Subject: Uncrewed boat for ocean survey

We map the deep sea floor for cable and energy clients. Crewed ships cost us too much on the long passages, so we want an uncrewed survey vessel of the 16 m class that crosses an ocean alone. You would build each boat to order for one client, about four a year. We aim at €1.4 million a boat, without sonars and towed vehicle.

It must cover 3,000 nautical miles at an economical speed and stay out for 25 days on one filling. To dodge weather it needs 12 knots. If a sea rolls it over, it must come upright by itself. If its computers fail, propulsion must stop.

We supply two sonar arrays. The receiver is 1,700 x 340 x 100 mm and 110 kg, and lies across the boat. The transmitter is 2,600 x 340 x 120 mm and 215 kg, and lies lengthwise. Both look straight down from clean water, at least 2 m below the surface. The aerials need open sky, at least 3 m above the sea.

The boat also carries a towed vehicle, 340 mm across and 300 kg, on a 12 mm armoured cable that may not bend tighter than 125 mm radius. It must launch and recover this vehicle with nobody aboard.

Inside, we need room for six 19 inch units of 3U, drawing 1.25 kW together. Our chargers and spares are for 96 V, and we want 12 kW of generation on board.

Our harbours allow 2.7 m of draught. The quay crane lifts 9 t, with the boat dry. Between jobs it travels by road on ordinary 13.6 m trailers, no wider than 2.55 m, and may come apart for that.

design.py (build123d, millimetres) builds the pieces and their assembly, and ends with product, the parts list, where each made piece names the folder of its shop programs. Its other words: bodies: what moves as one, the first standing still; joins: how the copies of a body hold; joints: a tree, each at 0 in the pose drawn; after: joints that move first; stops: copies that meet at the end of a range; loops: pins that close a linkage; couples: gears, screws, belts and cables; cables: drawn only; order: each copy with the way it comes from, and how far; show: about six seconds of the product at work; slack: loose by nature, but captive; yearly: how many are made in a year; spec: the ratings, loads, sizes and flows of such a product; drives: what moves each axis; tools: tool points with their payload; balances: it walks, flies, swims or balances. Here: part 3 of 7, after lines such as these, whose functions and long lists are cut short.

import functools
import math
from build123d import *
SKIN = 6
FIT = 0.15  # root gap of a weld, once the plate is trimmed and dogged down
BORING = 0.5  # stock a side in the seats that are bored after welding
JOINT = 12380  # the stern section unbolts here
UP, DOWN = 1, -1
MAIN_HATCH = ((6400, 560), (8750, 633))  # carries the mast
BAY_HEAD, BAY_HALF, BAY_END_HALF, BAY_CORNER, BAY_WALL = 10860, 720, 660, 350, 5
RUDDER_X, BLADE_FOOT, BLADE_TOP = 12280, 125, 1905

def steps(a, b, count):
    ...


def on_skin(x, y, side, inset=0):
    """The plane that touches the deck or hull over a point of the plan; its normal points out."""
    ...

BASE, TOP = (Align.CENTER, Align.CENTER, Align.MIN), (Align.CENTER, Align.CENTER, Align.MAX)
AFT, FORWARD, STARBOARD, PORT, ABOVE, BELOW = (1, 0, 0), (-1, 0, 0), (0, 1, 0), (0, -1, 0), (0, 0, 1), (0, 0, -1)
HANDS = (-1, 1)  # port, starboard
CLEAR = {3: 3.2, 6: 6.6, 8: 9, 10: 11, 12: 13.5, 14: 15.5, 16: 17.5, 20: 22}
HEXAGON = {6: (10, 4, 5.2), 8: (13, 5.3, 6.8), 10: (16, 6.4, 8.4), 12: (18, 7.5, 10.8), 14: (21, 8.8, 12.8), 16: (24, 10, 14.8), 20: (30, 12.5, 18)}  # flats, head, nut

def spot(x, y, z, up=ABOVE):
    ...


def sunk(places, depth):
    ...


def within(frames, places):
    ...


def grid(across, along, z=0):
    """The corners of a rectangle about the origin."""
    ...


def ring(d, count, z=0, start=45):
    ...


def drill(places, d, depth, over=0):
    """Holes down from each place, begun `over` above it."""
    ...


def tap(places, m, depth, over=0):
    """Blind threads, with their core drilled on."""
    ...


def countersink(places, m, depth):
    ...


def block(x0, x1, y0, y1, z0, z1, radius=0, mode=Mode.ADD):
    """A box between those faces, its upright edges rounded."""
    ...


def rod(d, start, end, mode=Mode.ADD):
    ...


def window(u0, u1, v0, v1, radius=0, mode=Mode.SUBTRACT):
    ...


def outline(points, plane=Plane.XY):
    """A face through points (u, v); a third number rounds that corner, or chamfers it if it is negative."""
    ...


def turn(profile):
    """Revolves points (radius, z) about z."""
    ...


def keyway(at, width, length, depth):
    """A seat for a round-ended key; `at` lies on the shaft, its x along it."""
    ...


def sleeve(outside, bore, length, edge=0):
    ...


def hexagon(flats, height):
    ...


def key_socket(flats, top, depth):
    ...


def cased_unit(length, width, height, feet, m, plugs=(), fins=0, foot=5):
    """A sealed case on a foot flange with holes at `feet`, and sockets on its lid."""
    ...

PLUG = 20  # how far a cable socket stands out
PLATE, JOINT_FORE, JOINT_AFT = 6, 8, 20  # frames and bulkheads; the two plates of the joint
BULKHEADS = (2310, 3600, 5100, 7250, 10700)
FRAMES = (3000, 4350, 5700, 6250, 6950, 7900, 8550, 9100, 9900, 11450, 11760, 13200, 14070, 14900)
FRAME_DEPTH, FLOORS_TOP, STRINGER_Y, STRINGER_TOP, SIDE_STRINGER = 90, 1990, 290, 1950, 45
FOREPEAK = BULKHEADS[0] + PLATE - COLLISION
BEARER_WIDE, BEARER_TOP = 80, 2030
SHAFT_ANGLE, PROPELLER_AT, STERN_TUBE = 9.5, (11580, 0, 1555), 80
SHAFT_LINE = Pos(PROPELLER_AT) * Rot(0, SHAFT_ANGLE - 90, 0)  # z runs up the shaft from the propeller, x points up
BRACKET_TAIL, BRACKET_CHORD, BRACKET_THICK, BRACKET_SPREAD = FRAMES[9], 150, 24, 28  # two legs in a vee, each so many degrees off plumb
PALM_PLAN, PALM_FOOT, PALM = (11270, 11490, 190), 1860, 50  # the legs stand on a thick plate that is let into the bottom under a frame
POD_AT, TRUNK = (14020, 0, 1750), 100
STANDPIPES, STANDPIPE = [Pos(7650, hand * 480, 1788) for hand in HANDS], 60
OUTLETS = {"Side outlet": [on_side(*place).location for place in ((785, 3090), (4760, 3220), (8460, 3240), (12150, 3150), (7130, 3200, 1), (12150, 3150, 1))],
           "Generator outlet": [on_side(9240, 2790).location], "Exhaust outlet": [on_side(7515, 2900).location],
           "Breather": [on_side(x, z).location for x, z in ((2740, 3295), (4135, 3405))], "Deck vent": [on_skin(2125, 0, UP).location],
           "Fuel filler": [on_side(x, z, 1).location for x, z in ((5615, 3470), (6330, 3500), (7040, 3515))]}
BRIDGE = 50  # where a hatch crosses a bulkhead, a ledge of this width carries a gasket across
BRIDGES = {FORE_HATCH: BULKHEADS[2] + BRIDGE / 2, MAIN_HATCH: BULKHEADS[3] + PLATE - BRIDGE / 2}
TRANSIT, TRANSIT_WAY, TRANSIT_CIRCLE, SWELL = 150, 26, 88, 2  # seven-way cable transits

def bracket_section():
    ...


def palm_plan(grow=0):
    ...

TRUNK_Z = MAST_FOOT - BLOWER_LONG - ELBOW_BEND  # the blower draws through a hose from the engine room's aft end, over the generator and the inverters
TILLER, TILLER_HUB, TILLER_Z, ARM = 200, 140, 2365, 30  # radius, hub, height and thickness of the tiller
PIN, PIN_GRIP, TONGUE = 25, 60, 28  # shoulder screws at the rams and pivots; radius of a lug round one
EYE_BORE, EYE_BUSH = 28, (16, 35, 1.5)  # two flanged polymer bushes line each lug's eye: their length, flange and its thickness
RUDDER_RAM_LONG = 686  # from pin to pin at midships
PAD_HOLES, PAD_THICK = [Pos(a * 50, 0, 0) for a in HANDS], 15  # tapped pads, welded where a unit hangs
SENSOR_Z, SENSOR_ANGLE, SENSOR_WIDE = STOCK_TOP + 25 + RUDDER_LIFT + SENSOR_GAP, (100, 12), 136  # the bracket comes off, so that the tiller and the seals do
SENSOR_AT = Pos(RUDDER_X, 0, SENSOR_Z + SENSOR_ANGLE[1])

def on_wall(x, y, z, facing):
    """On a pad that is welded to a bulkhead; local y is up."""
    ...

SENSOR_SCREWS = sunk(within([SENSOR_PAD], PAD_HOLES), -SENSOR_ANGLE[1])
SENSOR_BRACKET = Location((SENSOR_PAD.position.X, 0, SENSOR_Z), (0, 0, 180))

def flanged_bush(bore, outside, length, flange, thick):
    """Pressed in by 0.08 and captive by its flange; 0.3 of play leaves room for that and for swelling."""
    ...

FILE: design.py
def make_tiller():
    with BuildPart() as arm:
        with BuildSketch():
            with Locations((-TILLER, 0)):
                Circle(TONGUE)
            Polygon((-TILLER, -TONGUE), (-35, -66), (-35, 66), (-TILLER, TONGUE), align=None)
            Circle(TILLER_HUB / 2 + 0.1, mode=Mode.SUBTRACT)
        extrude(amount=ARM / 2, both=True)
        drill([Pos(-TILLER, 0, ARM)], EYE_BORE, 2 * ARM)
    return arm.part


def make_ram_anchor():  # spans from the last frame to the joint
    x, y, x0, x1 = RUDDER_X - TILLER, -RUDDER_RAM_LONG, FRAMES[10] + PLATE, JOINT - JOINT_FORE
    with BuildPart() as anchor:
        with BuildSketch():
            add(outline([(x0, y - 110), (x1, y - 110), (x1, y - 45), (x + TONGUE, y - 45, 10), (x + TONGUE, y), (x - TONGUE, y), (x - TONGUE, y - 45, 10), (x0, y - 45)]))
            with Locations((x, y)):
                Circle(TONGUE)
        extrude(amount=ARM / 2, both=True)
        drill([Pos(x, y, ARM)], EYE_BORE, 2 * ARM)
    return anchor.part


RAM_NECK, RAM_DEAD = 82, 311  # from a pin to the shoulder behind it; closed length less the stroke
FORK_GAP = ARM + 2 * EYE_BUSH[2] + 0.5


def make_eye_bush():
    length, flange, thick = EYE_BUSH
    with BuildPart() as bush:
        turn([(PIN / 2 + 0.03, thick - length), (EYE_BORE / 2, thick - length, -0.5), (EYE_BORE / 2, 0), (flange / 2, 0), (flange / 2, thick), (PIN / 2 + 0.03, thick, -0.5)])
    return bush.part


def ram_fork(x, way):
    with BuildPart() as fork:
        rod(50, (x, -30, 0), (x, 30, 0))
        block(x, x + way * RAM_NECK, -30, 30, -20, 20)
        block(x - way * 30, x + way * (RAM_NECK - 12), -FORK_GAP / 2, FORK_GAP / 2, -30, 30, mode=Mode.SUBTRACT)
        rod(PIN + 0.2, (x, -30, 0), (x, 30, 0), Mode.SUBTRACT)
    return fork.part


def ram_ports(stroke):
    return RAM_NECK + 26, stroke + RAM_DEAD - RAM_NECK - 85


RAM_PLUG = spot(RAM_NECK + 80, 0, 45)  # the socket of a position transducer


def make_ram_barrel(stroke, transducer=False):
    """A 50/30 cylinder with long forks; the rear pin lies along y at the origin."""
    front = stroke + RAM_DEAD - RAM_NECK - 12
    with BuildPart() as barrel:
        rod(60, (RAM_NECK, 0, 0), (front, 0, 0))
        for x in ram_ports(stroke):
            rod(25, (x, 0, 0), (x, 0, 40))
        if transducer:
            rod(16, RAM_PLUG.position - Vector(0, 0, PLUG), RAM_PLUG.position)
        rod(50, (RAM_NECK + 22, 0, 0), (front - 73, 0, 0), Mode.SUBTRACT)
        rod(30.1, (front - 73, 0, 0), (front, 0, 0), Mode.SUBTRACT)
        add(ram_fork(0, 1))
    return barrel.part


def make_ram_rod(stroke):
    with BuildPart() as piston:
        rod(49.9, (RAM_NECK + 22, 0, 0), (RAM_NECK + 62, 0, 0))
        rod(30, (RAM_NECK + 22, 0, 0), (stroke + RAM_DEAD - RAM_NECK + 2, 0, 0))
        add(ram_fork(stroke + RAM_DEAD, -1))
    return piston.part


def make_shoulder_screw():
    """ISO 7379, M20 on a shoulder of 25."""
    with BuildPart() as screw:
        turn([(0, 16), (18, 16, -1), (18, 0), (PIN / 2 - 0.03, 0), (PIN / 2 - 0.03, -PIN_GRIP), (10, -PIN_GRIP), (10, -PIN_GRIP - 27, -1), (0, -PIN_GRIP - 27)])
        key_socket(12, 16, 9)
    return screw.part


SENSOR_HOLES = [SENSOR_BRACKET.inverse() * at for at in (SENSOR_AT, *SENSOR_SCREWS)]


def make_sensor_bracket():
    with BuildPart() as bracket:
        extrude(angle_section(*SENSOR_ANGLE, Plane.XZ), SENSOR_WIDE / 2, both=True)
        drill(SENSOR_HOLES[:1], 20, SENSOR_ANGLE[1])
        drill(SENSOR_HOLES[1:], CLEAR[8], SENSOR_ANGLE[1])
    return bracket.part


def make_rudder_sensor():
    with BuildPart() as sensor:
        turn([(0, -22), (10, -22), (10, 0), (24, 0), (24, 36, -3), (10, 36), (10, 50), (0, 50)])
    return sensor.part


def make_sensor_magnet():
    with BuildPart() as magnet:
        turn([(0, -20), (6, -20), (6, 0), (14, 0), (14, 15, -1), (0, 15)])
    return magnet.part


# ---------------------------------------------------------------- main shaft line; z runs up the shaft from the propeller
SHAFT, SHAFT_TAIL, SHAFT_HEAD, TAPER = 45, -50, 2326, 10  # both ends are tapered 1:10 as to DIN 1448, and a screw draws each hub up its taper
SHAFT_KEY, SHAFT_KEY_DEEP, SHAFT_KEY_HUB, SHAFT_KEYS = (14, 9, 80), 5.5, 3.8, (10, 2278)  # DIN 6885 keys
TAPER_KEY_DEEP, TAPER_KEY_HUB = 8, 1.3  # on a taper the key lies along the axis; both are measured from the full diameter
HUB, HUB_SPAN, CONE, SHAFT_THREAD, SHAFT_LEAD, HUB_STOCK = 95, (-55, 75), 120, 29, 1, 0.45
BARREL_SPAN, BARREL, CUTLESS = (95, 295), 80, (60, 180)
CHOCK = 3  # resin poured round each bearing once the shaft is in line takes up what the welds have pulled
TUBE_SPAN, TUBE_BORE = (990, 1800), CUTLESS[0] + 2 * CHOCK  # a second bearing in the tube's mouth keeps the shaft from whirling
COUPLING_FACE, COUPLING_LONG, COUPLING_HUB, FLANGE, FLANGE_THICK = 2350, 122, 80, 127, 18  # the gearbox's 5 inch flange
COUPLING_BACK, DRAW, END_WASHER = COUPLING_FACE - COUPLING_LONG, 5, (48, 8)  # the shaft ends DRAW short of the washer that its screw pulls on
PILOT, PILOT_HIGH = 63.5, 3  # the flange's 2 1/2 inch register
COUPLING_BOLTS = [at * Rot(180, 0, 0) for at in ring(108, 4, COUPLING_FACE - FLANGE_THICK)]
CONE_SCREW = spot(0, 0, HUB_SPAN[0] - 50, BELOW)
# Blades: rows of (radius, half width seen along the shaft, thickness along the shaft); pitch; number; thickness of the edge
MAIN_BLADES = ([(28, 34, 56), (70, 78, 42), (110, 118, 28), (160, 142, 19), (205, 128, 12), (235, 94, 8), (252, 52, 5), (260, 14, 4)], 350, 3, 3)
POD_BLADES = ([(20, 5, 76), (50, 20, 44), (90, 52, 22), (130, 81, 14), (170, 83, 10), (198, 60, 8), (213, 32, 6), (220, 9, 5)], 750, 2, 4)
MAIN_CLOCK, POD_CLOCK = -100, 90  # where the first blade stands


def shaft_key_at(z, d=SHAFT):
    return Plane((d / 2, 0, z), x_dir=ABOVE, z_dir=AFT).location


def cross_pin_at(z, length):
    return spot(0, length / 2, z, STARBOARD)


def shaft_radius(z):
    return (SHAFT - max(HUB_SPAN[1] - z, z - COUPLING_BACK, 0) / TAPER) / 2


def taper_seat(stock=0):
    """The room for the shaft's tail in the propeller's hub, less `stock` a side."""
    with BuildPart() as seat:
        turn([(0, HUB_SPAN[0]), *[(shaft_radius(z) - stock, z) for z in HUB_SPAN], (0, HUB_SPAN[1])])
    return seat.part


def blade(blades):
    """One blade along y, on its helix."""
    rows, pitch, _, edge = blades
    sections = []
    for r, half, thick in rows:
        faces = [[Vector(half * t, r, -pitch / math.tau * math.atan2(half * t, r) + side * (edge + (thick - edge) * (1 - t * t)) / 2) for t in steps(-side, side, 7)] for side in HANDS]
        sections.append(Wire([edge for a, b in (faces, faces[::-1]) for edge in (Edge.make_spline(a, parameters=steps(0, 1, 7)), Edge.make_line(a[-1], b[0]))]))
    return Solid.make_loft(sections)

def main_propeller_casting():
    with BuildPart() as casting:
        turn([(0, HUB_SPAN[0]), (HUB / 2, HUB_SPAN[0], -6), (HUB / 2, HUB_SPAN[1], -2), (0, HUB_SPAN[1])])
        with PolarLocations(0, MAIN_BLADES[2], MAIN_CLOCK):
            add(blade(MAIN_BLADES))
        add(taper_seat(HUB_STOCK), mode=Mode.SUBTRACT)
    return casting.part


def make_main_propeller():
    with BuildPart() as propeller:
        add(main_propeller_casting())
        add(taper_seat(), mode=Mode.SUBTRACT)
        block(0, SHAFT / 2 + TAPER_KEY_HUB, -SHAFT_KEY[0] / 2, SHAFT_KEY[0] / 2, -100, 100, mode=Mode.SUBTRACT)
    return propeller.part


def shaft_blank():
    with BuildPart() as blank:
        turn([(0, SHAFT_TAIL), (shaft_radius(SHAFT_TAIL), SHAFT_TAIL, -SHAFT_LEAD), (SHAFT / 2, HUB_SPAN[1]), (SHAFT / 2, COUPLING_BACK), (shaft_radius(SHAFT_HEAD), SHAFT_HEAD, -SHAFT_LEAD), (0, SHAFT_HEAD)])
    return blank.part


SHAFT_ENDS = [spot(0, 0, SHAFT_TAIL, BELOW), Pos(0, 0, SHAFT_HEAD)]


def make_propeller_shaft():
    with BuildPart() as shaft:
        add(shaft_blank())
        for z in SHAFT_KEYS:
            keyway(shaft_key_at(z), SHAFT_KEY[0], SHAFT_KEY[2], TAPER_KEY_DEEP)
        tap(SHAFT_ENDS, 16, SHAFT_THREAD)
    return shaft.part


def make_tail_cone():
    face, seat = HUB_SPAN[0], CONE_SCREW.position.Z
    with BuildPart() as cone:
        turn([(CLEAR[16] / 2, face), (36, face, -1), (31, face - CONE, 14), (13, face - CONE), (13, seat), (CLEAR[16] / 2, seat)])
    return cone.part


def make_end_washer():
    return sleeve(END_WASHER[0], CLEAR[16], END_WASHER[1])


def make_coupling():
    back, nose, floor, recess = COUPLING_BACK, COUPLING_FACE + PILOT_HIGH, SHAFT_HEAD + DRAW, END_WASHER[0] / 2 + 2
    with BuildPart() as coupling:
        turn([(SHAFT / 2, back, -0.5), (COUPLING_HUB / 2, back, -1), (COUPLING_HUB / 2, COUPLING_FACE - FLANGE_THICK, 2), (FLANGE / 2, COUPLING_FACE - FLANGE_THICK, -1), (FLANGE / 2, COUPLING_FACE, -1),
              (PILOT / 2 - 0.02, COUPLING_FACE), (PILOT / 2 - 0.02, nose, -1), (recess, nose, -1), (recess, floor), (shaft_radius(floor), floor)])
        block(0, SHAFT / 2 + TAPER_KEY_HUB, -SHAFT_KEY[0] / 2, SHAFT_KEY[0] / 2, back, floor, mode=Mode.SUBTRACT)
        drill(COUPLING_BOLTS, CLEAR[10], FLANGE_THICK)
    return coupling.part


def make_bracket_barrel():
    (aft, fore), seat = BARREL_SPAN, BARREL_SPAN[0] + CUTLESS[1]
    with BuildPart() as barrel:
        turn([(TUBE_BORE / 2, aft, -1), (BARREL / 2, aft, -3), (BARREL / 2, fore - 20), (32, fore), (25, fore), (25, seat), (TUBE_BORE / 2, seat)])
    return barrel.part


def make_bracket_palm():
    with BuildPart() as palm:
        extrude(Pos(0, 0, PALM_FOOT) * palm_plan(), PALM)
    return palm.part


BRACKET_X = BRACKET_TAIL - BRACKET_CHORD / 2
BRACKET_FOOT = Pos(0, 0, PROPELLER_AT[2] + (PROPELLER_AT[0] - BRACKET_X) * math.tan(math.radians(SHAFT_ANGLE)))
BRACKET_LEGS = {hand: BRACKET_FOOT * Rot(-hand * BRACKET_SPREAD, 0, 0) for hand in HANDS}


def leg_ends(hand):
    """In the leg's frame: the plane that touches the barrel, and the palm's underside."""
    frame_ = BRACKET_LEGS[hand].inverse()
    shaft = Plane(frame_ * SHAFT_LINE)
    out = (Vector(ABOVE) - shaft.z_dir * shaft.z_dir.Z).normalized()
    return Plane(shaft.origin + out * BARREL / 2, z_dir=out), Plane(frame_ * Pos(0, 0, PALM_FOOT))


def make_bracket_leg(hand):
    foot, head = leg_ends(hand)
    with BuildPart() as leg:
        extrude(bracket_section(), 400, dir=ABOVE)
        split(bisect_by=foot)
        split(bisect_by=head, keep=Keep.BOTTOM)
    return leg.part


def make_cutless_bearing():
    with BuildPart() as bearing:
        add(sleeve(CUTLESS[0], SHAFT + 0.1, CUTLESS[1], 0.6))
        with PolarLocations(SHAFT / 2, 8):  # water grooves
            Cylinder(3, CUTLESS[1], align=BASE, mode=Mode.SUBTRACT)
    return bearing.part


def make_chock():
    return sleeve(TUBE_BORE, *CUTLESS)


def make_stern_tube():
    return sleeve(STERN_TUBE, TUBE_BORE, TUBE_SPAN[1] - TUBE_SPAN[0])


SEAL_FACE, SEAL_BARB = 130, (70, 0, 112)  # from the tube's end to the face seal's running face; its water feed


def make_seal_bellows():
    folds = [(48 + 6 * (k % 2), z) for k, z in enumerate(steps(10, 90, 9))]
    with BuildPart() as bellows:
        turn([(STERN_TUBE / 2, -45), (48, -45), *folds, (44, 95), (44, SEAL_FACE), (25, SEAL_FACE), (25, 95), (STERN_TUBE / 2, 85)])
        rod(10, (40, 0, SEAL_BARB[2]), SEAL_BARB)
    return bellows.part


def make_hose_clip():
    with BuildPart() as clip:
        add(sleeve(97.6, 96, 12))
        rod(11, (54, -12, 6), (54, 12, 6))
    return clip.part


ROTOR_SCREW = spot(SHAFT / 2 + 16, 0, 20, AFT)


def make_seal_rotor():
    with BuildPart() as rotor:
        add(sleeve(78, SHAFT, 32))
        drill([ROTOR_SCREW], 8, 17, 1)
    return rotor.part


# ---------------------------------------------------------------- engine room, tanks and electrics
ENGINE_FEET, MOUNT_HIGH = [Pos(x, hand * STRINGER_Y, BEARER_TOP) for x in (7960, 8848) for hand in HANDS], 110  # 888 apart
MOUNT_HOLES, MOUNT_SLOT, JACK_NUT = [Pos(a * 65, 0, 6) for a in HANDS], 12, 8  # slots and jacking nuts bring the engine into line with the shaft
EXHAUST, EXHAUST_Y, RISER_X = 102, -40, 8040  # the water is injected behind a high riser, and the hose falls from there to the waterlock
ENGINE_PORTS = {"exhaust": (7900, EXHAUST_Y, 3010), "fuel": (8200, 330, 2470), "water": (7860, 150, 2390), "starter": (8640, 330, 2330), "control": (8450, 0, 2720), "stop": (8550, 0, 2720),
                "bleed": (9120, 100, 2310)}
PLATFORM, PLATFORM_TOP = (9330, 10660, 620), 2045
BATTERIES, BATTERY_HOLES, BATTERY = [Pos(9660, hand * 400, PLATFORM_TOP) for hand in HANDS], grid(600, 300, 8), (550, 380, 500)
GENERATOR_AT, GENERATOR_HOLES, GENERATOR = Pos(10330, 0, PLATFORM_TOP), grid(580, 640, 8), (520, 800, 600)
GENERATOR_PLUGS = [(-130, 250), (-200, 120), (-200, -120), (-130, 0)]  # power, fuel, water, control
GENERATOR_EXHAUST, SMALL_EXHAUST = spot(-180, -500, 510, BELOW), 50
SMALL_LOCK_AT, SMALL_LOCK, SMALL_LOCK_HOLES = Pos(10150, -500, PLATFORM_TOP), (270, 130, 170), [Pos(x, -88, 8) for x in (-90, 90)]
SMALL_LOCK_PORTS = [Pos(x, 0, SMALL_LOCK[2] + 30) for x in (0, -95)]  # in, out
STARTER_AT, STARTER_HOLES = Pos(7690, 0, BEARER_TOP), grid(120, 2 * STRINGER_Y, 8)
TANK, TANK_WALL, TANK_END, TANK_BEND = (590, 960, 1330), 5, 10, 10  # 715 litres each; short enough to pass the main hatch
TANKS = [Pos(x, 0, BEARER_TOP) for x in steps(5465, 6891, 3)]
FOOT_ANGLE, FOOT_LONG = (60, 8), 180
TANK_FEET = [Rot(0, 0, turned) * Pos(TANK[0] / 2, hand * STRINGER_Y, 0) for turned in (0, 180) for hand in HANDS]
FOOT_HOLES = [Pos(36, 0, FOOT_ANGLE[1])]
TANK_DROP = BRIDGES[MAIN_HATCH] - BRIDGE / 2 - 10 - FOOT_ANGLE[0] - TANK[0] / 2  # where the tanks are lowered, just ahead of the ledge's bridge
RACK_AT, RACK_BASE, RACK_HIGH, RACK_DEEP, SHOCK_HIGH = Pos(4480, 0, 2090), 10, 800, 580, 60
RACK_FEET = grid(520, 2 * STRINGER_Y, RACK_BASE)
RAIL_HALF, RAIL, UNIT_HIGH, UNIT_DEEP = 265, (40, 8), 133.35, 420  # 19 inch: holes 465 apart, units of 3U
RACK_POSTS = [Rot(0, 0, turned) * Pos(-RACK_DEEP / 2, 0, RACK_BASE + RACK_HIGH / 2) * Rot(flip, 0, 0) * Pos(0, -RAIL_HALF, 0) for turned in (0, 180) for flip in (0, 180)]
UNIT_HEIGHTS = [UNIT_HIGH * (k - 2.5) for k in range(6)]
UNITS = [RACK_AT * Pos(-RACK_DEEP / 2, 0, RACK_BASE + RACK_HIGH / 2 + z) for z in UNIT_HEIGHTS]
EAR_HOLES = [spot(-3, hand * 232.5, way * 28.6, FORWARD) for hand in HANDS for way in HANDS]
POST_TAPS = within([Pos(3, RAIL_HALF, z) for z in UNIT_HEIGHTS], EAR_HOLES[:2])
UNIT_PLUGS, NETWORK_Z = steps(-160, 160, 5), -40  # the radio unit's second row of sockets is the network switch
FAN_SEAT, FAN_HOLES = Pos(200, 0, RACK_BASE), grid(154, 154, 6)  # draws the rack's hot air up, and drives it along the sea-cooled skin
RACK_TOP = RACK_AT * Pos(0, 0, RACK_BASE + RACK_HIGH)
FAN_AT = RACK_TOP * FAN_SEAT
PANEL, PANEL_FACE = (560, 2760, 3420), BULKHEADS[4] - 12


def on_panel(y, z):
    return Plane((PANEL_FACE, y, z), x_dir=PORT, z_dir=FORWARD).location


# Units on the panel: places, size, sockets
SWITCHBOX = ([on_panel(360, 3090)], (340, 580, 160), [(x, y) for y in steps(-240, 240, 7) for x in (-110, 0, 110)] + [(x, y) for y in (-120, 120, 200) for x in (-55, 55)] + [(55, 40)])
DRIVE_BOX = ([on_panel(10, 2925), on_panel(10, 3255)], (260, 260, 120), [(-80, 0), (0, 70), (80, 0), (0, -70)])  # pod inverter, servo drive
CONVERTER = ([on_panel(-260, 2925), on_panel(-260, 3255)], (160, 260, 90), [(0, -70), (0, 70)])
BOARD_AT, BOARD, BOARD_LIFT = on_panel(-460, 3090), (80, 100, 1.6), 10
BOARD_HOLES = grid(BOARD[0] - 10, BOARD[1] - 10)
TERMINALS = [(x, y) for y in (43, -43) for x in (-14, 14)]  # switchbox, watchdog, stop button, engine
LAMP_AT, SIGHT_HOLE = (21, 24), 12  # lit while the stop circuit is closed
HOOD, HOOD_WALL = (104, 60, 130, 22), 1.5  # width, height, length, flange
HOOD_HOLES = [Pos(a * (HOOD[0] / 2 + 13), 0, HOOD_WALL) for a in HANDS]
ENGINE_WALL = BULKHEADS[3] + PLATE
# A pump in each room: rack, engine, steering, forepeak, tanks, stern section
PUMPS = [on_wall(BULKHEADS[2], 165, 1950, -1), on_wall(ENGINE_WALL, 130, 1960, 1), on_wall(FRAMES[10], 0, 2120, -1),
         on_wall(FOREPEAK, 0, 1930, -1), on_wall(BULKHEADS[2] + PLATE, 0, 3650, 1), on_wall(FRAMES[11] + PLATE, 0, 2250, 1)]
# The tank room's pump hangs right under the fore hatch; its strum lifts out on its hose, between the bulkhead and the first tank
STRUM, STRUM_X, STRUM_Y = (50, 70), BULKHEADS[2] + PLATE + 32, 80
STRUM_AT = on_skin(STRUM_X, STRUM_Y, DOWN, SKIN).location * Rot(180, 0, 0) * Pos(0, 0, 0.3)
FILTERS, FUEL_VALVE_AT = [on_wall(ENGINE_WALL, y, 3000, 1) for y in (330, 520)], on_wall(ENGINE_WALL, 425, 3330, 1)
EXTINGUISHER_AT, WATERLOCK_AT = on_wall(ENGINE_WALL, -480, 2760, 1), on_wall(ENGINE_WALL, EXHAUST_Y, 2880, 1)
GOOSENECK_AT, STOP_BUTTON = on_wall(ENGINE_WALL, -210, 3660, 1), on_wall(BAY_HEAD, 200, 3300, 1)
FUSE_BOX_AT, AIR_MOUTH_AT = on_wall(BULKHEADS[2], -300, 2860, -1), on_wall(BULKHEADS[4], 0, TRUNK_Z, -1)
FUSE_BOX, FUSE_PLUGS = (220, 220, 80), [(x, y) for y in (-70, -130, -190) for x in (-70, 0, 70)]  # two feeds, six units and the fan
WALL_UNITS = [*PUMPS, *FILTERS, FUEL_VALVE_AT, EXTINGUISHER_AT, WATERLOCK_AT, GOOSENECK_AT, STOP_BUTTON, FUSE_BOX_AT, AIR_MOUTH_AT]
SHELF_SPAN, SHELF_Z = (BULKHEADS[4] + PLATE, FRAMES[9], 560), 2140
POWER_PACKS, PACK_HOLES = [Pos(11090, hand * 280, SHELF_Z) for hand in HANDS], grid(400, 200, 8)
VALVES_AT, VALVE_HOLES = Pos(11150, 0, SHELF_Z), grid(400, 100, 8)
VALVE_PLUGS = [(x, y) for x in steps(-140, 140, 6) for y in (-40, 40)] + [(x, 0) for x in (-112, 0, 112)]
SEA_THREAD = (41.91, 2.309)  # G 1 1/4
STANDPIPE_LONG, SEACOCK_HIGH = 150, 330
SEACOCKS = sunk(STANDPIPES, 22 - STANDPIPE_LONG)


def feet_of(unit):
    return grid(unit[1][0] - 50, unit[1][1] + 24, 5)


PANEL_SCREWS = [at for unit in (SWITCHBOX, DRIVE_BOX, CONVERTER) for at in within(unit[0], feet_of(unit))]
MOUNT_BOLTS, TANK_BOLTS = within(ENGINE_FEET, MOUNT_HOLES), within(within(TANKS, TANK_FEET), FOOT_HOLES)
STARTER_BOLTS, RACK_BOLTS = within([STARTER_AT], STARTER_HOLES), within([RACK_AT], RACK_FEET)
PLATFORM_BOLTS = within(BATTERIES, BATTERY_HOLES) + within([GENERATOR_AT], GENERATOR_HOLES) + within([SMALL_LOCK_AT], SMALL_LOCK_HOLES)
SHELF_BOLTS = within(POWER_PACKS, PACK_HOLES) + within([VALVES_AT], VALVE_HOLES)


def on_bearer(places):
    return [Pos(at.position.X, 0, BEARER_TOP) for at in places if at.position.Y > 0]


def bearer(k, places):
    """A flat bar on the floors, from one bulkhead to the next."""
    with BuildPart() as bar:
        block(BULKHEADS[k] + PLATE, BULKHEADS[k + 1], -BEARER_WIDE / 2, BEARER_WIDE / 2, FLOORS_TOP, BEARER_TOP)
        drill(on_bearer(places), 12, BEARER_TOP - FLOORS_TOP)
    return bar.part


def make_rack_bearer():
    return bearer(1, RACK_BOLTS)


def make_tank_bearer():
    return bearer(2, TANK_BOLTS)


def make_engine_bearer():
    return bearer(3, MOUNT_BOLTS + STARTER_BOLTS)


def make_engine():
    nose = lambda z: (SHAFT_LINE * Pos(0, 0, z)).position
    with BuildPart() as engine:
        block(7990, 8680, -170, 170, 1870, 2080, 40)  # sump
        block(7900, 8760, -200, 200, 2060, 2480, 25)  # block
        block(7920, 8720, -150, 150, 2480, 2620, 25)  # head
        block(7950, 8690, -105, 105, 2620, 2700, 45)  # rocker cover
        rod(440, (8760, 0, 2130), (8900, 0, 2130))  # SAE 3 flywheel housing
        block(8900, 9185, -150, 150, 1865, 2270, 45)  # reversing gearbox
        rod(110, nose(COUPLING_FACE + 42), nose(COUPLING_FACE + 140))
        rod(190, (7850, 0, 2130), (7900, 0, 2130))  # crank pulley
        rod(170, (8040, -270, 2530), (8640, -270, 2530))  # cooled manifold
        rod(170, (8120, -170, 2530), (8560, -170, 2530))
        knee = Vector(ENGINE_PORTS["exhaust"]) + Vector(1, 0, 1) * (RISER_X - ENGINE_PORTS["exhaust"][0])
        rod(EXHAUST + 18, (RISER_X, EXHAUST_Y, 2600), knee + Vector(0, 0, 50))  # water-jacketed riser
        rod(EXHAUST, knee, ENGINE_PORTS["exhaust"])
        rod(190, (8730, -110, 2540), (8830, -110, 2540))  # turbocharger
        rod(230, (8830, -110, 2540), (9030, -110, 2540))  # air filter
        rod(150, (8050, 255, 2240), (8250, 255, 2240))  # alternator
        rod(120, (8500, 245, 2270), (8770, 245, 2270))  # starter
        block(8100, 8440, 190, 300, 2380, 2520, 15)  # injection pump
        for name, way in (("fuel", PORT), ("starter", (0, -1, -0.7)), ("water", AFT), ("control", BELOW), ("stop", BELOW), ("bleed", BELOW)):
            rod(36, ENGINE_PORTS[name], Vector(ENGINE_PORTS[name]) + Vector(way) * 90)
        for at in ENGINE_FEET:
            x, y, z = at.position
            block(x - 45, x + 45, y / 2, y * 1.14, z + MOUNT_HIGH, z + MOUNT_HIGH + 20, 10)
        drill(sunk(ENGINE_FEET, -MOUNT_HIGH - 20), CLEAR[16], 20)
        rod(60.1, nose(COUPLING_FACE + 40), nose(COUPLING_FACE + 100), Mode.SUBTRACT)
    return engine.part


def make_jack_nut():
    with BuildPart() as nut:
        hexagon(HEXAGON[16][0], JACK_NUT)
        Cylinder(8, 3 * JACK_NUT, mode=Mode.SUBTRACT)
    return nut.part


def make_gearbox_flange():
    recess = COUPLING_FACE + PILOT_HIGH + 1
    with BuildPart() as flange:
        turn([(0, recess), (PILOT / 2, recess), (PILOT / 2, COUPLING_FACE, -0.5), (FLANGE / 2, COUPLING_FACE, -1), (FLANGE / 2, COUPLING_FACE + 20), (30, COUPLING_FACE + 20), (30, COUPLING_FACE + 99.9), (0, COUPLING_FACE + 99.9)])
        drill(COUPLING_BOLTS, 10, 60)
    return flange.part


def make_engine_mount():
    with BuildPart() as mount:
        with BuildSketch():
            RectangleRounded(170, 72, 20)
            with Locations(*[(at.position.X, 0) for at in MOUNT_HOLES]):
                SlotOverall(CLEAR[12] + MOUNT_SLOT, CLEAR[12], rotation=90, mode=Mode.SUBTRACT)
        extrude(amount=6)
        turn([(0, 6), (35, 6), (35, 55), (26, 80, 8), (8, 80), (8, MOUNT_HIGH + 50, -1), (0, MOUNT_HIGH + 50)])
    return mount.part


def make_platform():
    x0, x1, half = PLATFORM
    with BuildPart() as platform:
        with BuildSketch(Plane.XY.offset(PLATFORM_TOP)):
            window(x0, x1, -half, half, 30, Mode.ADD)
            window(x0 - 100, 9990, -180, 180, 60)  # reach to the shaft seal
            window(10130, 10530, -220, 220, 60)
        extrude(amount=BEARER_TOP - PLATFORM_TOP)
        drill(PLATFORM_BOLTS, 10, 30)
    return platform.part


def make_battery():
    return cased_unit(*BATTERY, BATTERY_HOLES, 10, [(200, 0)], 7, 8)


def make_generator():
    x, y, z = GENERATOR_EXHAUST.position
    with BuildPart() as generator_:
        add(cased_unit(*GENERATOR, GENERATOR_HOLES, 10, GENERATOR_PLUGS, 9, 8))
        rod(SMALL_EXHAUST - 6, (x, 20 - GENERATOR[1] / 2, z + 45), (x, y, z + 45))  # exhaust elbow
        rod(SMALL_EXHAUST, (x, y, z + 75), (x, y, z))
    return generator_.part


def make_generator_waterlock():
    long, wide, high = SMALL_LOCK
    with BuildPart() as lock:
        block(-long / 2, long / 2, -wide / 2, wide / 2, 0, high, 30)
        block(-110, 110, SMALL_LOCK_HOLES[0].position.Y - 16, 0, 0, 8, 6)
        for at in SMALL_LOCK_PORTS:
            rod(SMALL_EXHAUST, at.position - Vector(0, 0, 40), at.position)
        drill(SMALL_LOCK_HOLES, CLEAR[10], 8)
    return lock.part


def make_starter_battery():
    return cased_unit(190, 510, 230, STARTER_HOLES, 12, [(0, 200)], 0, 8)


def make_tank_shell():
    """Bottom, starboard side and top in one folded sheet."""
    with BuildPart() as sheet:
        with BuildSketch(Plane.YZ):
            add(tank_section(-TANK_WALL, TANK_BEND + TANK_WALL))
            add(tank_section(0), mode=Mode.SUBTRACT)
        extrude(amount=TANK[0] / 2, both=True)
        drill([TANK_HEAD], TANK_NECK + 2 * FIT, TANK_WALL)
    return sheet.part


def tank_section(gap, corner=TANK_BEND):
    half, foot, top = TANK[1] / 2 - TANK_WALL, TANK_WALL + gap, TANK[2] - gap
    return outline([(-half, top), (-half, foot), (half - gap, foot, corner), (half - gap, top, corner)])


def make_tank_end():
    with BuildPart() as end:
        extrude(Plane.YZ * tank_section(FIT), TANK_END / 2, both=True)
    return end.part


def make_tank_baffle():
    with BuildPart() as baffle:
        with BuildSketch(Plane.YZ):
            add(tank_section(FIT))
            with Locations(*[(y, z) for y in (-280, 0, 280) for z in (0, 450, 870, TANK[2])]):
                Circle(70, mode=Mode.SUBTRACT)
        extrude(amount=TANK_WALL / 2, both=True)
    return baffle.part


TANK_HEAD, TANK_NECK, HEAD_HIGH, HEAD_SPOUT = Pos(150, 340, TANK[2] + TANK_WALL), 90, 70, (0, 65, 45)
GAUGE_PLUGS = [spot(x, -60, 47, PORT) for x in (14, -14)]  # CAN in and out


def make_tank_side():
    with BuildPart() as side:
        block(-TANK[0] / 2, TANK[0] / 2, -TANK[1] / 2, TANK_WALL - TANK[1] / 2, 0, TANK[2] + TANK_WALL)
    return side.part


def make_tank_head():
    """Filling spout, vent, level gauge, pick-up and return in one."""
    with BuildPart() as head:
        turn([(0, HEAD_HIGH), (45, HEAD_HIGH, -4), (45, 8), (65, 8), (65, 0), (TANK_NECK / 2, 0), (TANK_NECK / 2, -20), (8, -20), (8, 40 - TANK[2]), (0, 40 - TANK[2])])
        rod(38, (0, 10, 25), HEAD_SPOUT)
        for at in GAUGE_PLUGS:
            rod(16, at.position + Vector(0, 30, 0), at.position)
    return head.part


def make_tank_foot():
    with BuildPart() as foot:
        extrude(angle_section(*FOOT_ANGLE, Plane.XZ), FOOT_LONG / 2, both=True)
        drill(FOOT_HOLES, CLEAR[12], FOOT_ANGLE[1])
    return foot.part


def make_rack_base():
    with BuildPart() as base:
        block(-RACK_DEEP / 2 - 10, RACK_DEEP / 2 + 10, -325, 325, 0, RACK_BASE, 20)
        block(-190, 190, -170, 170, 0, RACK_BASE, 40, Mode.SUBTRACT)
        drill(RACK_FEET, CLEAR[12], RACK_BASE)
    return base.part


def make_rack_top():
    with BuildPart() as top:
        block(-RACK_DEEP / 2, RACK_DEEP / 2, -RAIL_HALF, RAIL_HALF, 0, RACK_BASE)
        block(-230, 60, -200, 200, 0, RACK_BASE, 40, Mode.SUBTRACT)
        drill([FAN_SEAT], 160, RACK_BASE)
        drill(within([FAN_SEAT], FAN_HOLES), 6, 2 * RACK_BASE)
    return top.part


def angle_section(leg, wall, plane):
    return outline([(0, 0), (leg, 0), (leg, wall), (wall, wall), (wall, leg), (0, leg)], plane)


def make_rack_post():
    with BuildPart() as post:
        extrude(angle_section(*RAIL, Plane.XY), RACK_HIGH / 2, both=True)
        drill(POST_TAPS, 6, RAIL[1])
    return post.part


def make_rack_unit(switch=False):
    high = UNIT_HIGH / 2 - 0.5
    with BuildPart() as unit:
        block(-3, 0, -241.3, 241.3, -high, high)
        block(0, UNIT_DEEP, -220, 220, -high + 2, high - 2)
        for y in steps(-150, 150, 7):  # air slots
            block(-3, -1, y - 12, y + 12, -40, 40, mode=Mode.SUBTRACT)
        for y in UNIT_PLUGS:
            for z in (0, NETWORK_Z) if switch else (0,):
                rod(26, (UNIT_DEEP, y, z), (UNIT_DEEP + PLUG, y, z))
        drill(EAR_HOLES, CLEAR[6], 3)
    return unit.part


def make_fuse_box():
    wide, high, deep = FUSE_BOX
    with BuildPart() as box:
        block(-68, 68, -30, 22, 0, 5, 6)
        block(-wide / 2, wide / 2, -20 - high, -20, 0, deep, 14)
        chamfer(box.edges().group_by(Axis.Z)[-1], 4)
        for x, y in FUSE_PLUGS:
            rod(30, (x, y, deep), (x, y, deep + PLUG))
        drill(sunk(PAD_HOLES, -5), CLEAR[8], 5)
    return box.part


def make_shock_mount():
    with BuildPart() as mount:
        turn([(0, -25), (6, -25), (6, 0), (35, 0), (35, 5), (28, SHOCK_HIGH / 2, 30), (35, SHOCK_HIGH - 5), (35, SHOCK_HIGH), (0, SHOCK_HIGH)])
        drill([Pos(0, 0, SHOCK_HIGH)], 12, 24)
    return mount.part


def make_power_panel():
    half, foot, top = PANEL
    with BuildPart() as panel:
        with BuildSketch(Plane.YZ.offset(PANEL_FACE)):
            window(-half, half, foot, top, 20, Mode.ADD)
        extrude(amount=BULKHEADS[4] - PANEL_FACE)
        drill(PANEL_SCREWS + within([BOARD_AT], HOOD_HOLES), 6, 20)
        drill(within([BOARD_AT], BOARD_HOLES), 3, 20)
    return panel.part


def make_panel_unit(unit, fins):
    return cased_unit(*unit[1], feet_of(unit), 6, unit[2], fins)


def make_safety_board():
    with BuildPart() as board:
        Box(*BOARD, align=BASE)
        drill(sunk(BOARD_HOLES, -BOARD[2]), CLEAR[3], BOARD[2])
    return board.part


def make_standoff():
    with BuildPart() as standoff:
        hexagon(5.5, BOARD_LIFT)
        rod(3, (0, 0, 0), (0, 0, -6))
        drill([Pos(0, 0, BOARD_LIFT)], 3, 7)
    return standoff.part


def make_board_hood():
    half, high, flange, t = HOOD[0] / 2, HOOD[1], HOOD[3], HOOD_WALL
    side = [(half + flange, 0), (half + flange, t), (half + t, t, t), (half + t, high + t, 2 * t)]
    inside = [(half, 0, 2 * t), (half, high, t)]
    flip = lambda points: [(-p[0], *p[1:]) for p in points[::-1]]
    with BuildPart() as hood:
        extrude(outline(side + flip(side) + flip(inside[::-1]) + inside[::-1], Plane.XZ), HOOD[2] / 2, both=True)
        drill(HOOD_HOLES, CLEAR[6], t)
        drill([Pos(*LAMP_AT, high + t)], SIGHT_HOLE, t)
    return hood.part


def make_mounting_pad():
    with BuildPart() as pad:
        block(-70, 70, -25, 25, -PAD_THICK, 0, 8)
        drill(PAD_HOLES, 8, PAD_THICK)
    return pad.part


def hung_unit(d, length, spouts, drop=24):
    """An upright canister that hangs from a bracket for the mounting pad; spouts: (diameter, from, to)."""
    with BuildPart() as unit:
        block(-68, 68, -22, 22, 0, 5, 6)
        block(-25, 25, -drop - 36, 10, 0, 20)
        block(-25, 25, -drop - 36, 34 - drop, 0, min(d / 2 + 5, 70))
        revolve(outline([(0, -drop), (d / 2, -drop, d / 8), (d / 2, -drop - length, d / 8), (0, -drop - length)], Plane.XY.offset(d / 2 + 5)), Axis((0, 0, d / 2 + 5), (0, 1, 0)))
        for spout in spouts:
            rod(*spout)
        drill(sunk(PAD_HOLES, -5), CLEAR[8], 5)
    return unit.part


PUMP_OUT, PUMP_PLUG, PUMP_IN = (0, 20, 85), (30, 0, 85), (0, -200, 22)
FILTER_IN, FILTER_OUT = (0, 20, 90), (0, -60, 140)
VALVE_INS, VALVE_OUTS, VALVE_PLUG = [spot(x, -60, 140) for x in (-32, 0, 32)], [spot(x, -110, 90, (0, -1, 0)) for x in (-30, 30)], spot(0, 0, 90, (0, 1, 0))
EXTINGUISHER_PLUG = spot(0, 0, 150, (0, 1, 0))
LOCK, LOCK_AXIS = (260, 730), 135
LOCK_IN, LOCK_OUT = (0, -200, LOCK_AXIS + 165), (0, -30, LOCK_AXIS)
LOOP_TOP, LOOP_LEG = 3380, 80  # height of the gooseneck's centre, 1000 over the sea; length of its legs
LOOP_ENDS = [Vector(x, y, LOOP_TOP) for x, y in (((WATERLOCK_AT * Pos(LOCK_OUT)).position.X, EXHAUST_Y), (OUTLETS["Exhaust outlet"][0].position.X, -380))]


def make_bilge_pump():
    return hung_unit(110, 150, [(28, (0, -40, 85), PUMP_OUT), (12, (30, -40, 85), PUMP_PLUG)])


def make_suction_pump():
    return hung_unit(110, 150, [(28, (0, -40, 85), PUMP_OUT), (12, (30, -40, 85), PUMP_PLUG), (22, (0, -150, PUMP_IN[2]), PUMP_IN)])


def make_strum():
    d, high = STRUM
    with BuildPart() as strum:
        turn([(0, 0), (d / 2, 0, -4), (d / 2, high - 25, 10), (9.5, high - 25), (9.5, high), (0, high)])
    return strum.part


def make_fuel_filter():
    return hung_unit(120, 300, [(16, (0, -40, 90), FILTER_IN), (16, (0, -60, 65), FILTER_OUT)])


def make_extinguisher():
    return hung_unit(170, 420, [(30, (0, -40, 120), (0, 40, 120)), (14, (0, -50, 150), EXTINGUISHER_PLUG.position)])


def make_fuel_valve():
    """Picks one of the three tanks for both diesels, with their returns; its spring shuts it when the stop circuit opens."""
    return hung_unit(120, 70, [(12, at.position - Plane(at).z_dir * 50, at.position) for at in (*VALVE_INS, *VALVE_OUTS, VALVE_PLUG)])


def make_waterlock():
    return hung_unit(*LOCK, [(EXHAUST, (0, LOCK_IN[1] - 150, LOCK_IN[2] - 150), LOCK_IN), (EXHAUST, (0, -130, LOCK_AXIS), LOCK_OUT)], drop=90)


def make_gooseneck():
    """A loop high under the deck keeps the sea that passes the outlet's flap out of the waterlock."""
    a, b = [(GOOSENECK_AT.inverse() * Pos(end)).position for end in LOOP_ENDS]
    crown, down = (a + b) / 2 + Vector(0, (a - b).length / 2, 0), Vector(0, -LOOP_LEG, 0)
    with BuildPart() as loop:
        block(-68, 68, -22, 22, 0, 5, 6)
        block(-25, 25, crown.Y, 10, 0, 20)
        block(-25, 25, crown.Y - 15, crown.Y + 15, 0, crown.Z)
        with BuildLine() as path:
            Line(a + down, a)
            ThreePointArc(a, crown, b)
            Line(b, b + down)
        with BuildSketch(Plane(a + down, z_dir=down)):
            Circle(EXHAUST / 2)
        sweep(path=path.line)
        drill(sunk(PAD_HOLES, -5), CLEAR[8], 5)
    return loop.part


def make_standpipe():
    thread, top = SEA_THREAD[0] / 2, STANDPIPE_LONG
    with BuildPart() as pipe:
        turn([(15, 0), (STANDPIPE / 2, 0, -1), (STANDPIPE / 2, top - 30, -1), (thread - 1.7, top - 30), (thread - 1.7, top - 24), (thread, top - 24), (thread, top, -1.8), (15, top)])
    return pipe.part


def make_seacock():
    """Ball valve with a basket strainer on top."""
    with BuildPart() as cock:
        hexagon(56, 40)
        turn([(0, 30), (26, 30), (26, 45), (38, 55), (38, 100), (24, 110), (24, 140), (65, 150), (65, SEACOCK_HIGH - 40, 8), (18, SEACOCK_HIGH - 40), (18, SEACOCK_HIGH), (0, SEACOCK_HIGH)])
        block(30, 50, -10, 10, 70, 135)
        rod(SEA_THREAD[0], (0, 0, 0), (0, 0, 32), Mode.SUBTRACT)
    return cock.part


def make_pump_shelf():
    with BuildPart() as shelf:
        block(*SHELF_SPAN[:2], -SHELF_SPAN[2], SHELF_SPAN[2], SHELF_Z - 15, SHELF_Z)
        drill(SHELF_BOLTS, 10, 30)
    return shelf.part


PACK_PORTS = {"power": (-150, 0, 215), "pressure": (0, -30, 230), "return": (0, 30, 230)}


def make_power_pack():
    with BuildPart() as pack:
        block(-220, 220, -118, 118, 0, 8, 10)
        block(-45, 45, -75, 75, 8, 210, 8)  # pump and relief valve
        rod(150, (-235, 0, 110), (-45, 0, 110))  # motor
        rod(180, (45, 0, 110), (235, 0, 110))  # oil tank
        for x, y, z in PACK_PORTS.values():
            rod(24, (x, y, 150), (x, y, z))
        drill(PACK_HOLES, CLEAR[10], 8)
    return pack.part


def make_valve_block():
    return cased_unit(350, 150, 150, VALVE_HOLES, 10, VALVE_PLUGS, 5, 8)


BUTTON_PLUG = spot(0, -55, 30, (0, -1, 0))


def make_stop_button():
    with BuildPart() as button:
        block(-68, 68, -22, 22, 0, 5, 6)
        block(-35, 35, -35, 35, 0, 60, 8)
        turn([(0, 98), (20, 98, 6), (20, 84), (12, 80), (12, 70), (15, 70), (15, 60), (0, 60)])
        rod(16, BUTTON_PLUG.position + Vector(0, PLUG, 0), BUTTON_PLUG.position)
        drill(sunk(PAD_HOLES, -5), CLEAR[8], 5)
    return button.part


# ---------------------------------------------------------------- electric pod; z runs aft along the motor from the steering axis
POD = Pos(POD_AT) * Rot(0, 90, 0)  # local x points down
POD_UP = Pos(POD_AT)
POD_BARREL, POD_BORE, POD_SPAN, SPIGOT, POD_NOSE, POD_TAIL = 195, 170, (-275, 70), 35, -430, 145
POD_BEARING, POD_SEAL, ROTOR_SEAT, ROTOR_SPAN = (30, 62, 16), (30, 47, 7), 45, (-215, -45)
BALL_SEAT, FLOAT_SEAT = POD_BEARING[1] - 0.01, POD_BEARING[1] + 0.03  # K7 in the nose, which takes the thrust ahead; G7 in the tail, where the ring slides
BALL, BALL_CIRCLE = 9.5, 46
END_FLOAT = 1  # room behind the tail's bearing for the lengths' scatter and the rotor's growth
POD_BEARINGS = (POD_SPAN[0] + SPIGOT - POD_BEARING[2], POD_SPAN[1] - SPIGOT)
POD_HUB, POD_HUB_SPAN, POD_PROPELLER_Z, POD_SEAT, POD_END, POD_SPACER = 54, (150, 336), 280, 25, 400, 50
CAP_THREAD, ANODE_THREAD, ANODE_GRIP, NUT_THREAD, TRUNK_LIP = 17, 8, 14, 34, 16
POD_KEY, POD_KEY_DEEP, POD_KEY_HUB, POD_KEY_Z = (8, 7, 50), 4, 3.3, 270  # DIN 6885
CAP_SCREWS = [Rot(0, 0, a) * spot(POD_BARREL / 2, 0, z, AFT) for z in (POD_SPAN[0] + 11, POD_SPAN[1] - 11) for a in (45, 135, 225, 315)]
ANODE_SCREWS = [spot(POD_BARREL / 2 + ANODE_GRIP, 0, z, AFT) for z in (-60, 5)]
GLAND = (26, 30, 2.4)  # the O-ring's groove: from and to, measured from the cap's shoulder, and depth
POD_MOUTH, MOUTH_DEEP, MOUTH_CONE = 173, 18, 5  # the barrel is wider at its screw holes, so that the O-ring passes them free
POD_STOCK, POD_NECK, STOCK_BORE, GEAR_SEAT = 50, 60, 28, 45
STOCK_MOUTH, POD_PLUG, POD_CABLE = POD_BORE / 2 + 0.5, (40, 30), 24  # a plug in the stock's mouth keeps a flooded pod out of the hull
TRUNK_SPAN, TRUNK_FLANGE, POD_BUSH, POD_BUSH_FLANGE = (370, 580), 150, (72, 50), 5  # up from the motor's axis
TRUNK_SEATS = (POD_BUSH[1] + 1, POD_BUSH[1] + 16)  # depths for the lower bush, and for the upper one with the seals
WHEEL_Z, WHEEL_HUB, GEAR_FACE = TRUNK_SPAN[1] + POD_BUSH_FLANGE + 0.2, 22, 30
MODULE, WHEEL_TEETH, PINION_TEETH, BACKLASH = 3, 72, 18, 0.2
WHEEL_TOP = WHEEL_Z + WHEEL_HUB + GEAR_FACE
WHEEL_KEY, WHEEL_KEY_AT = (14, 9, 40), shaft_key_at(WHEEL_Z + 26, GEAR_SEAT)
GEAR_DECK, GEAR_CENTRES = 12, MODULE * (WHEEL_TEETH + PINION_TEETH) / 2
DECK_SCREWS = ring(124, 4, TRUNK_SPAN[1] + GEAR_DECK)
SERVO_AT = Pos(-GEAR_CENTRES, 0, TRUNK_SPAN[1])
SERVO_SCREWS = grid(80, 80, GEAR_DECK)
PINION_Z, PINION_BORE, PINION_KEY, PINION_KEY_HUB = WHEEL_Z + WHEEL_HUB - TRUNK_SPAN[1], 20, (6, 6, 25), 2.8
SERVO_PLUG, TOMMY_HOLE = (0, 420, -60), cross_pin_at(POD_END - 16, 50)

def barrel_blank(allowance=0):
    bore, mouth = POD_BORE / 2 - allowance, POD_MOUTH / 2 - allowance
    cone = MOUTH_CONE * (POD_MOUTH / 2 - BORING - bore) / (POD_MOUTH / 2 - BORING - POD_BORE / 2)
    step = [] if allowance else [POD_MOUTH / 2 - BORING]
    with BuildPart() as blank:
        fore, aft = ([(bore, end + way * (MOUTH_DEEP + cone)), *[(r, end + way * MOUTH_DEEP) for r in (*step, mouth)], (mouth, end, -1 - allowance), (POD_BARREL / 2, end, -0.5)]
                     for end, way in zip(POD_SPAN, (1, -1)))
        turn(fore + aft[::-1])
    return blank.part


def make_pod_barrel():
    with BuildPart() as barrel:
        add(barrel_blank())
        drill([spot(-POD_BARREL / 2, 0, 0, FORWARD)], POD_NECK + 0.2, 30)
        countersink(CAP_SCREWS, 6, 14)
        tap(sunk(ANODE_SCREWS, ANODE_GRIP), 6, ANODE_THREAD, 1)
    return barrel.part


def spigot(shoulder, way, seat, deep):
    """From the cap's shoulder along the spigot, over the O-ring's groove, into the bearing's seat."""
    wide, r, z = POD_MOUTH / 2 - 0.03, POD_BORE / 2 - 0.03, lambda depth: shoulder + way * depth
    return [(wide, z(0)), (wide, z(MOUTH_DEEP - 1), -1), (r, z(MOUTH_DEEP - 1)), (r, z(GLAND[0])), (r - GLAND[2], z(GLAND[0])), (r - GLAND[2], z(GLAND[1])), (r, z(GLAND[1])), (r, z(SPIGOT), -1.5),
            (seat / 2, z(SPIGOT), -1), (seat / 2, z(SPIGOT - deep))]


def make_pod_nose():
    fore, seat = POD_SPAN[0], POD_BEARINGS[0]
    with BuildPart() as nose:
        with BuildSketch(Plane.XZ):
            with BuildLine():
                tip = RadiusArc((0, POD_NOSE), (48, POD_NOSE + 24), -60)
                TangentArc(tip @ 1, (100, fore - 10), tangent=tip % 1)
                Polyline((100, fore - 10), (100, fore), (POD_MOUTH / 2 - 0.03, fore))
                Line((POD_MOUTH / 2 - 0.03, fore), (0, fore))
                Line((0, fore), (0, POD_NOSE))
            make_face()
            add(outline([(0, fore), *spigot(fore, 1, BALL_SEAT, POD_BEARING[2]), (25, seat), (25, seat - 5), (0, seat - 5)]))
        revolve(axis=Axis.Z)
        tap(sunk(CAP_SCREWS[:4], (POD_BARREL - POD_MOUTH) / 2), 6, CAP_THREAD)
    return nose.part


def make_pod_tail():
    aft, seat, seals = POD_SPAN[1], POD_BEARINGS[1] + POD_BEARING[2] + END_FLOAT, POD_TAIL - 2 * POD_SEAL[2] - 1
    with BuildPart() as tail:
        turn([*spigot(aft, -1, FLOAT_SEAT, POD_BEARING[2] + END_FLOAT), (25, seat), (25, seat + 3), (18, seat + 3), (18, seals), (POD_SEAL[1] / 2, seals), (POD_SEAL[1] / 2, POD_TAIL, -0.5), (100, POD_TAIL, 62), (100, aft)])
        tap(sunk(CAP_SCREWS[4:], (POD_BARREL - POD_MOUTH) / 2), 6, CAP_THREAD)
    return tail.part


def make_outer_ring():
    with BuildPart() as outer:
        add(sleeve(POD_BEARING[1], BALL_CIRCLE + 0.1, POD_BEARING[2], 0.6))
        with Locations((0, 0, POD_BEARING[2] / 2)):
            Torus(BALL_CIRCLE / 2, BALL / 2 + 0.02, mode=Mode.SUBTRACT)
    return outer.part


def make_inner_ring():
    with BuildPart() as inner:
        add(sleeve(BALL_CIRCLE - 0.1, POD_BEARING[0], POD_BEARING[2], 0.6))
        with Locations((0, 0, POD_BEARING[2] / 2)):
            Torus(BALL_CIRCLE / 2, BALL / 2)
    return inner.part


def make_o_ring():
    with BuildPart() as ring_:
        Torus(84, 1.5)
    return ring_.part


def make_pod_shaft():
    fore, aft, journal, hub_end = POD_BEARINGS[0], POD_BEARINGS[1], POD_BEARING[0] / 2, POD_HUB_SPAN[1]
    with BuildPart() as shaft:
        turn([(0, fore), (journal, fore, -1), (journal, fore + POD_BEARING[2]), (18.5, fore + POD_BEARING[2], -0.5), (18.5, ROTOR_SPAN[0]), (ROTOR_SEAT / 2 - 0.02, ROTOR_SPAN[0], -1),
              (ROTOR_SEAT / 2 - 0.02, ROTOR_SPAN[1]), (25, ROTOR_SPAN[1]), (25, ROTOR_SPAN[1] + 10, -1), (18.5, ROTOR_SPAN[1] + 10), (18.5, aft, -0.5), (journal, aft),
              (journal, POD_HUB_SPAN[0], -0.5), (POD_SEAT / 2 - 0.02, POD_HUB_SPAN[0]), (POD_SEAT / 2 - 0.02, hub_end - 2, -0.5), (8.3, hub_end - 2), (8.3, hub_end + 4),
              (10, hub_end + 4), (10, hub_end + 30, -1.8), (0, hub_end + 30)])
        keyway(shaft_key_at(POD_KEY_Z, POD_SEAT), POD_KEY[0], POD_KEY[2], POD_KEY_DEEP)
    return shaft.part


def make_pod_stator():
    fore, aft = ROTOR_SPAN
    with BuildPart() as stator:
        turn([(56, fore), (60, fore), (60, fore - 20, 6), (80, fore - 20, 6), (80, fore), (POD_BORE / 2 - 0.02, fore), (POD_BORE / 2 - 0.02, aft), (80, aft), (80, aft + 20, 6), (60, aft + 20, 6), (60, aft), (56, aft)])
        block(-74, -62, -16, 16, aft + 10, 16)  # terminals and Hall sensors
    return stator.part


def make_pod_rotor():
    return sleeve(110, ROTOR_SEAT, ROTOR_SPAN[1] - ROTOR_SPAN[0], 0.6)


def make_pod_spacer():
    """Takes the thrust to the shaft's shoulder, and keeps line out of the seals."""
    fore, aft = POD_HUB_SPAN[0], POD_HUB_SPAN[0] + POD_SPACER
    with BuildPart() as spacer:
        turn([(POD_SEAT / 2, fore, -0.5), (36, fore, -0.5), (36, aft - 14), (POD_HUB / 2, aft), (POD_SEAT / 2, aft, -0.5)])
    return spacer.part


def pod_propeller_casting():
    fore, aft = POD_HUB_SPAN[0] + POD_SPACER - POD_PROPELLER_Z, POD_HUB_SPAN[1] - POD_PROPELLER_Z
    with BuildPart() as casting:
        turn([(0, fore), (POD_HUB / 2, fore), (POD_HUB / 2, aft), (0, aft)])
        with PolarLocations(0, POD_BLADES[2], POD_CLOCK):
            add(blade(POD_BLADES))
    return casting.part


def make_pod_propeller():
    with BuildPart() as propeller:
        add(pod_propeller_casting())
        Cylinder(POD_SEAT / 2, 400, mode=Mode.SUBTRACT)
        block(0, POD_SEAT / 2 + POD_KEY_HUB, -POD_KEY[0] / 2, POD_KEY[0] / 2, -200, 200, mode=Mode.SUBTRACT)
    return propeller.part


def make_pod_nut():
    face = POD_HUB_SPAN[1]
    with BuildPart() as nut:
        turn([(0, face), (25, face, -1), (25, POD_END, 12), (0, POD_END)])
        tap([spot(0, 0, face, BELOW)], 20, NUT_THREAD)
        drill([TOMMY_HOLE], 6, 50)
    return nut.part


POD_NUT, POD_NUT_LONG = (45, 1.5), 16  # the thread for a KM 9 lock nut


def make_pod_stock():
    collar, thread, top = TRUNK_SPAN[0] - POD_BUSH_FLANGE - 0.3, POD_NUT[0] / 2, WHEEL_TOP + POD_NUT_LONG
    with BuildPart() as stock:
        turn([(STOCK_BORE / 2, STOCK_MOUTH + POD_PLUG[1]), (POD_PLUG[0] / 2, STOCK_MOUTH + POD_PLUG[1]), (POD_PLUG[0] / 2, STOCK_MOUTH, -1),
              (POD_NECK / 2, STOCK_MOUTH, -0.5), (POD_NECK / 2, 140), (40, 140, -3), (40, 160, -3), (POD_NECK / 2, 160), (POD_NECK / 2, collar, -0.5),
              (POD_STOCK / 2, collar), (POD_STOCK / 2, WHEEL_Z, -1), (GEAR_SEAT / 2, WHEEL_Z), (GEAR_SEAT / 2, WHEEL_TOP - 2), (thread - 1.1, WHEEL_TOP - 2), (thread - 1.1, WHEEL_TOP + 2),
              (thread, WHEEL_TOP + 2), (thread, top, -1.2), (STOCK_BORE / 2, top, -1.5)])
        keyway(WHEEL_KEY_AT, WHEEL_KEY[0], WHEEL_KEY[2], SHAFT_KEY_DEEP)
    return stock.part


def make_pod_transit():
    return sleeve(POD_PLUG[0] + SWELL, POD_CABLE, POD_PLUG[1])


def make_lock_nut():
    with BuildPart() as nut:
        turn([(POD_NUT[0] / 2, 0), (28, 0), (32.5, 3), (32.5, 10), (POD_NUT[0] / 2, 10)])
        with PolarLocations(32.5, 4):
            Box(5, 6, 30, mode=Mode.SUBTRACT)
    return nut.part


def make_pod_trunk(allowance=0):
    (foot, top), seat = TRUNK_SPAN, POD_BUSH[0] / 2 - allowance
    bush, seals = foot + TRUNK_SEATS[0], top - TRUNK_SEATS[1]
    with BuildPart() as trunk:
        turn([(seat, foot, -1 - allowance), (TRUNK / 2, foot, -1), (TRUNK / 2, top - TRUNK_LIP, 3), (TRUNK_FLANGE / 2, top - TRUNK_LIP, -1), (TRUNK_FLANGE / 2, top, -1), (seat, top, -1 - allowance), (seat, seals), (30, seals),
              (30, bush), (seat, bush)])
        drill(DECK_SCREWS, 8, GEAR_DECK + TRUNK_LIP)
    return trunk.part


def make_pod_bush():
    return flanged_bush(POD_STOCK, *POD_BUSH, 90, POD_BUSH_FLANGE)
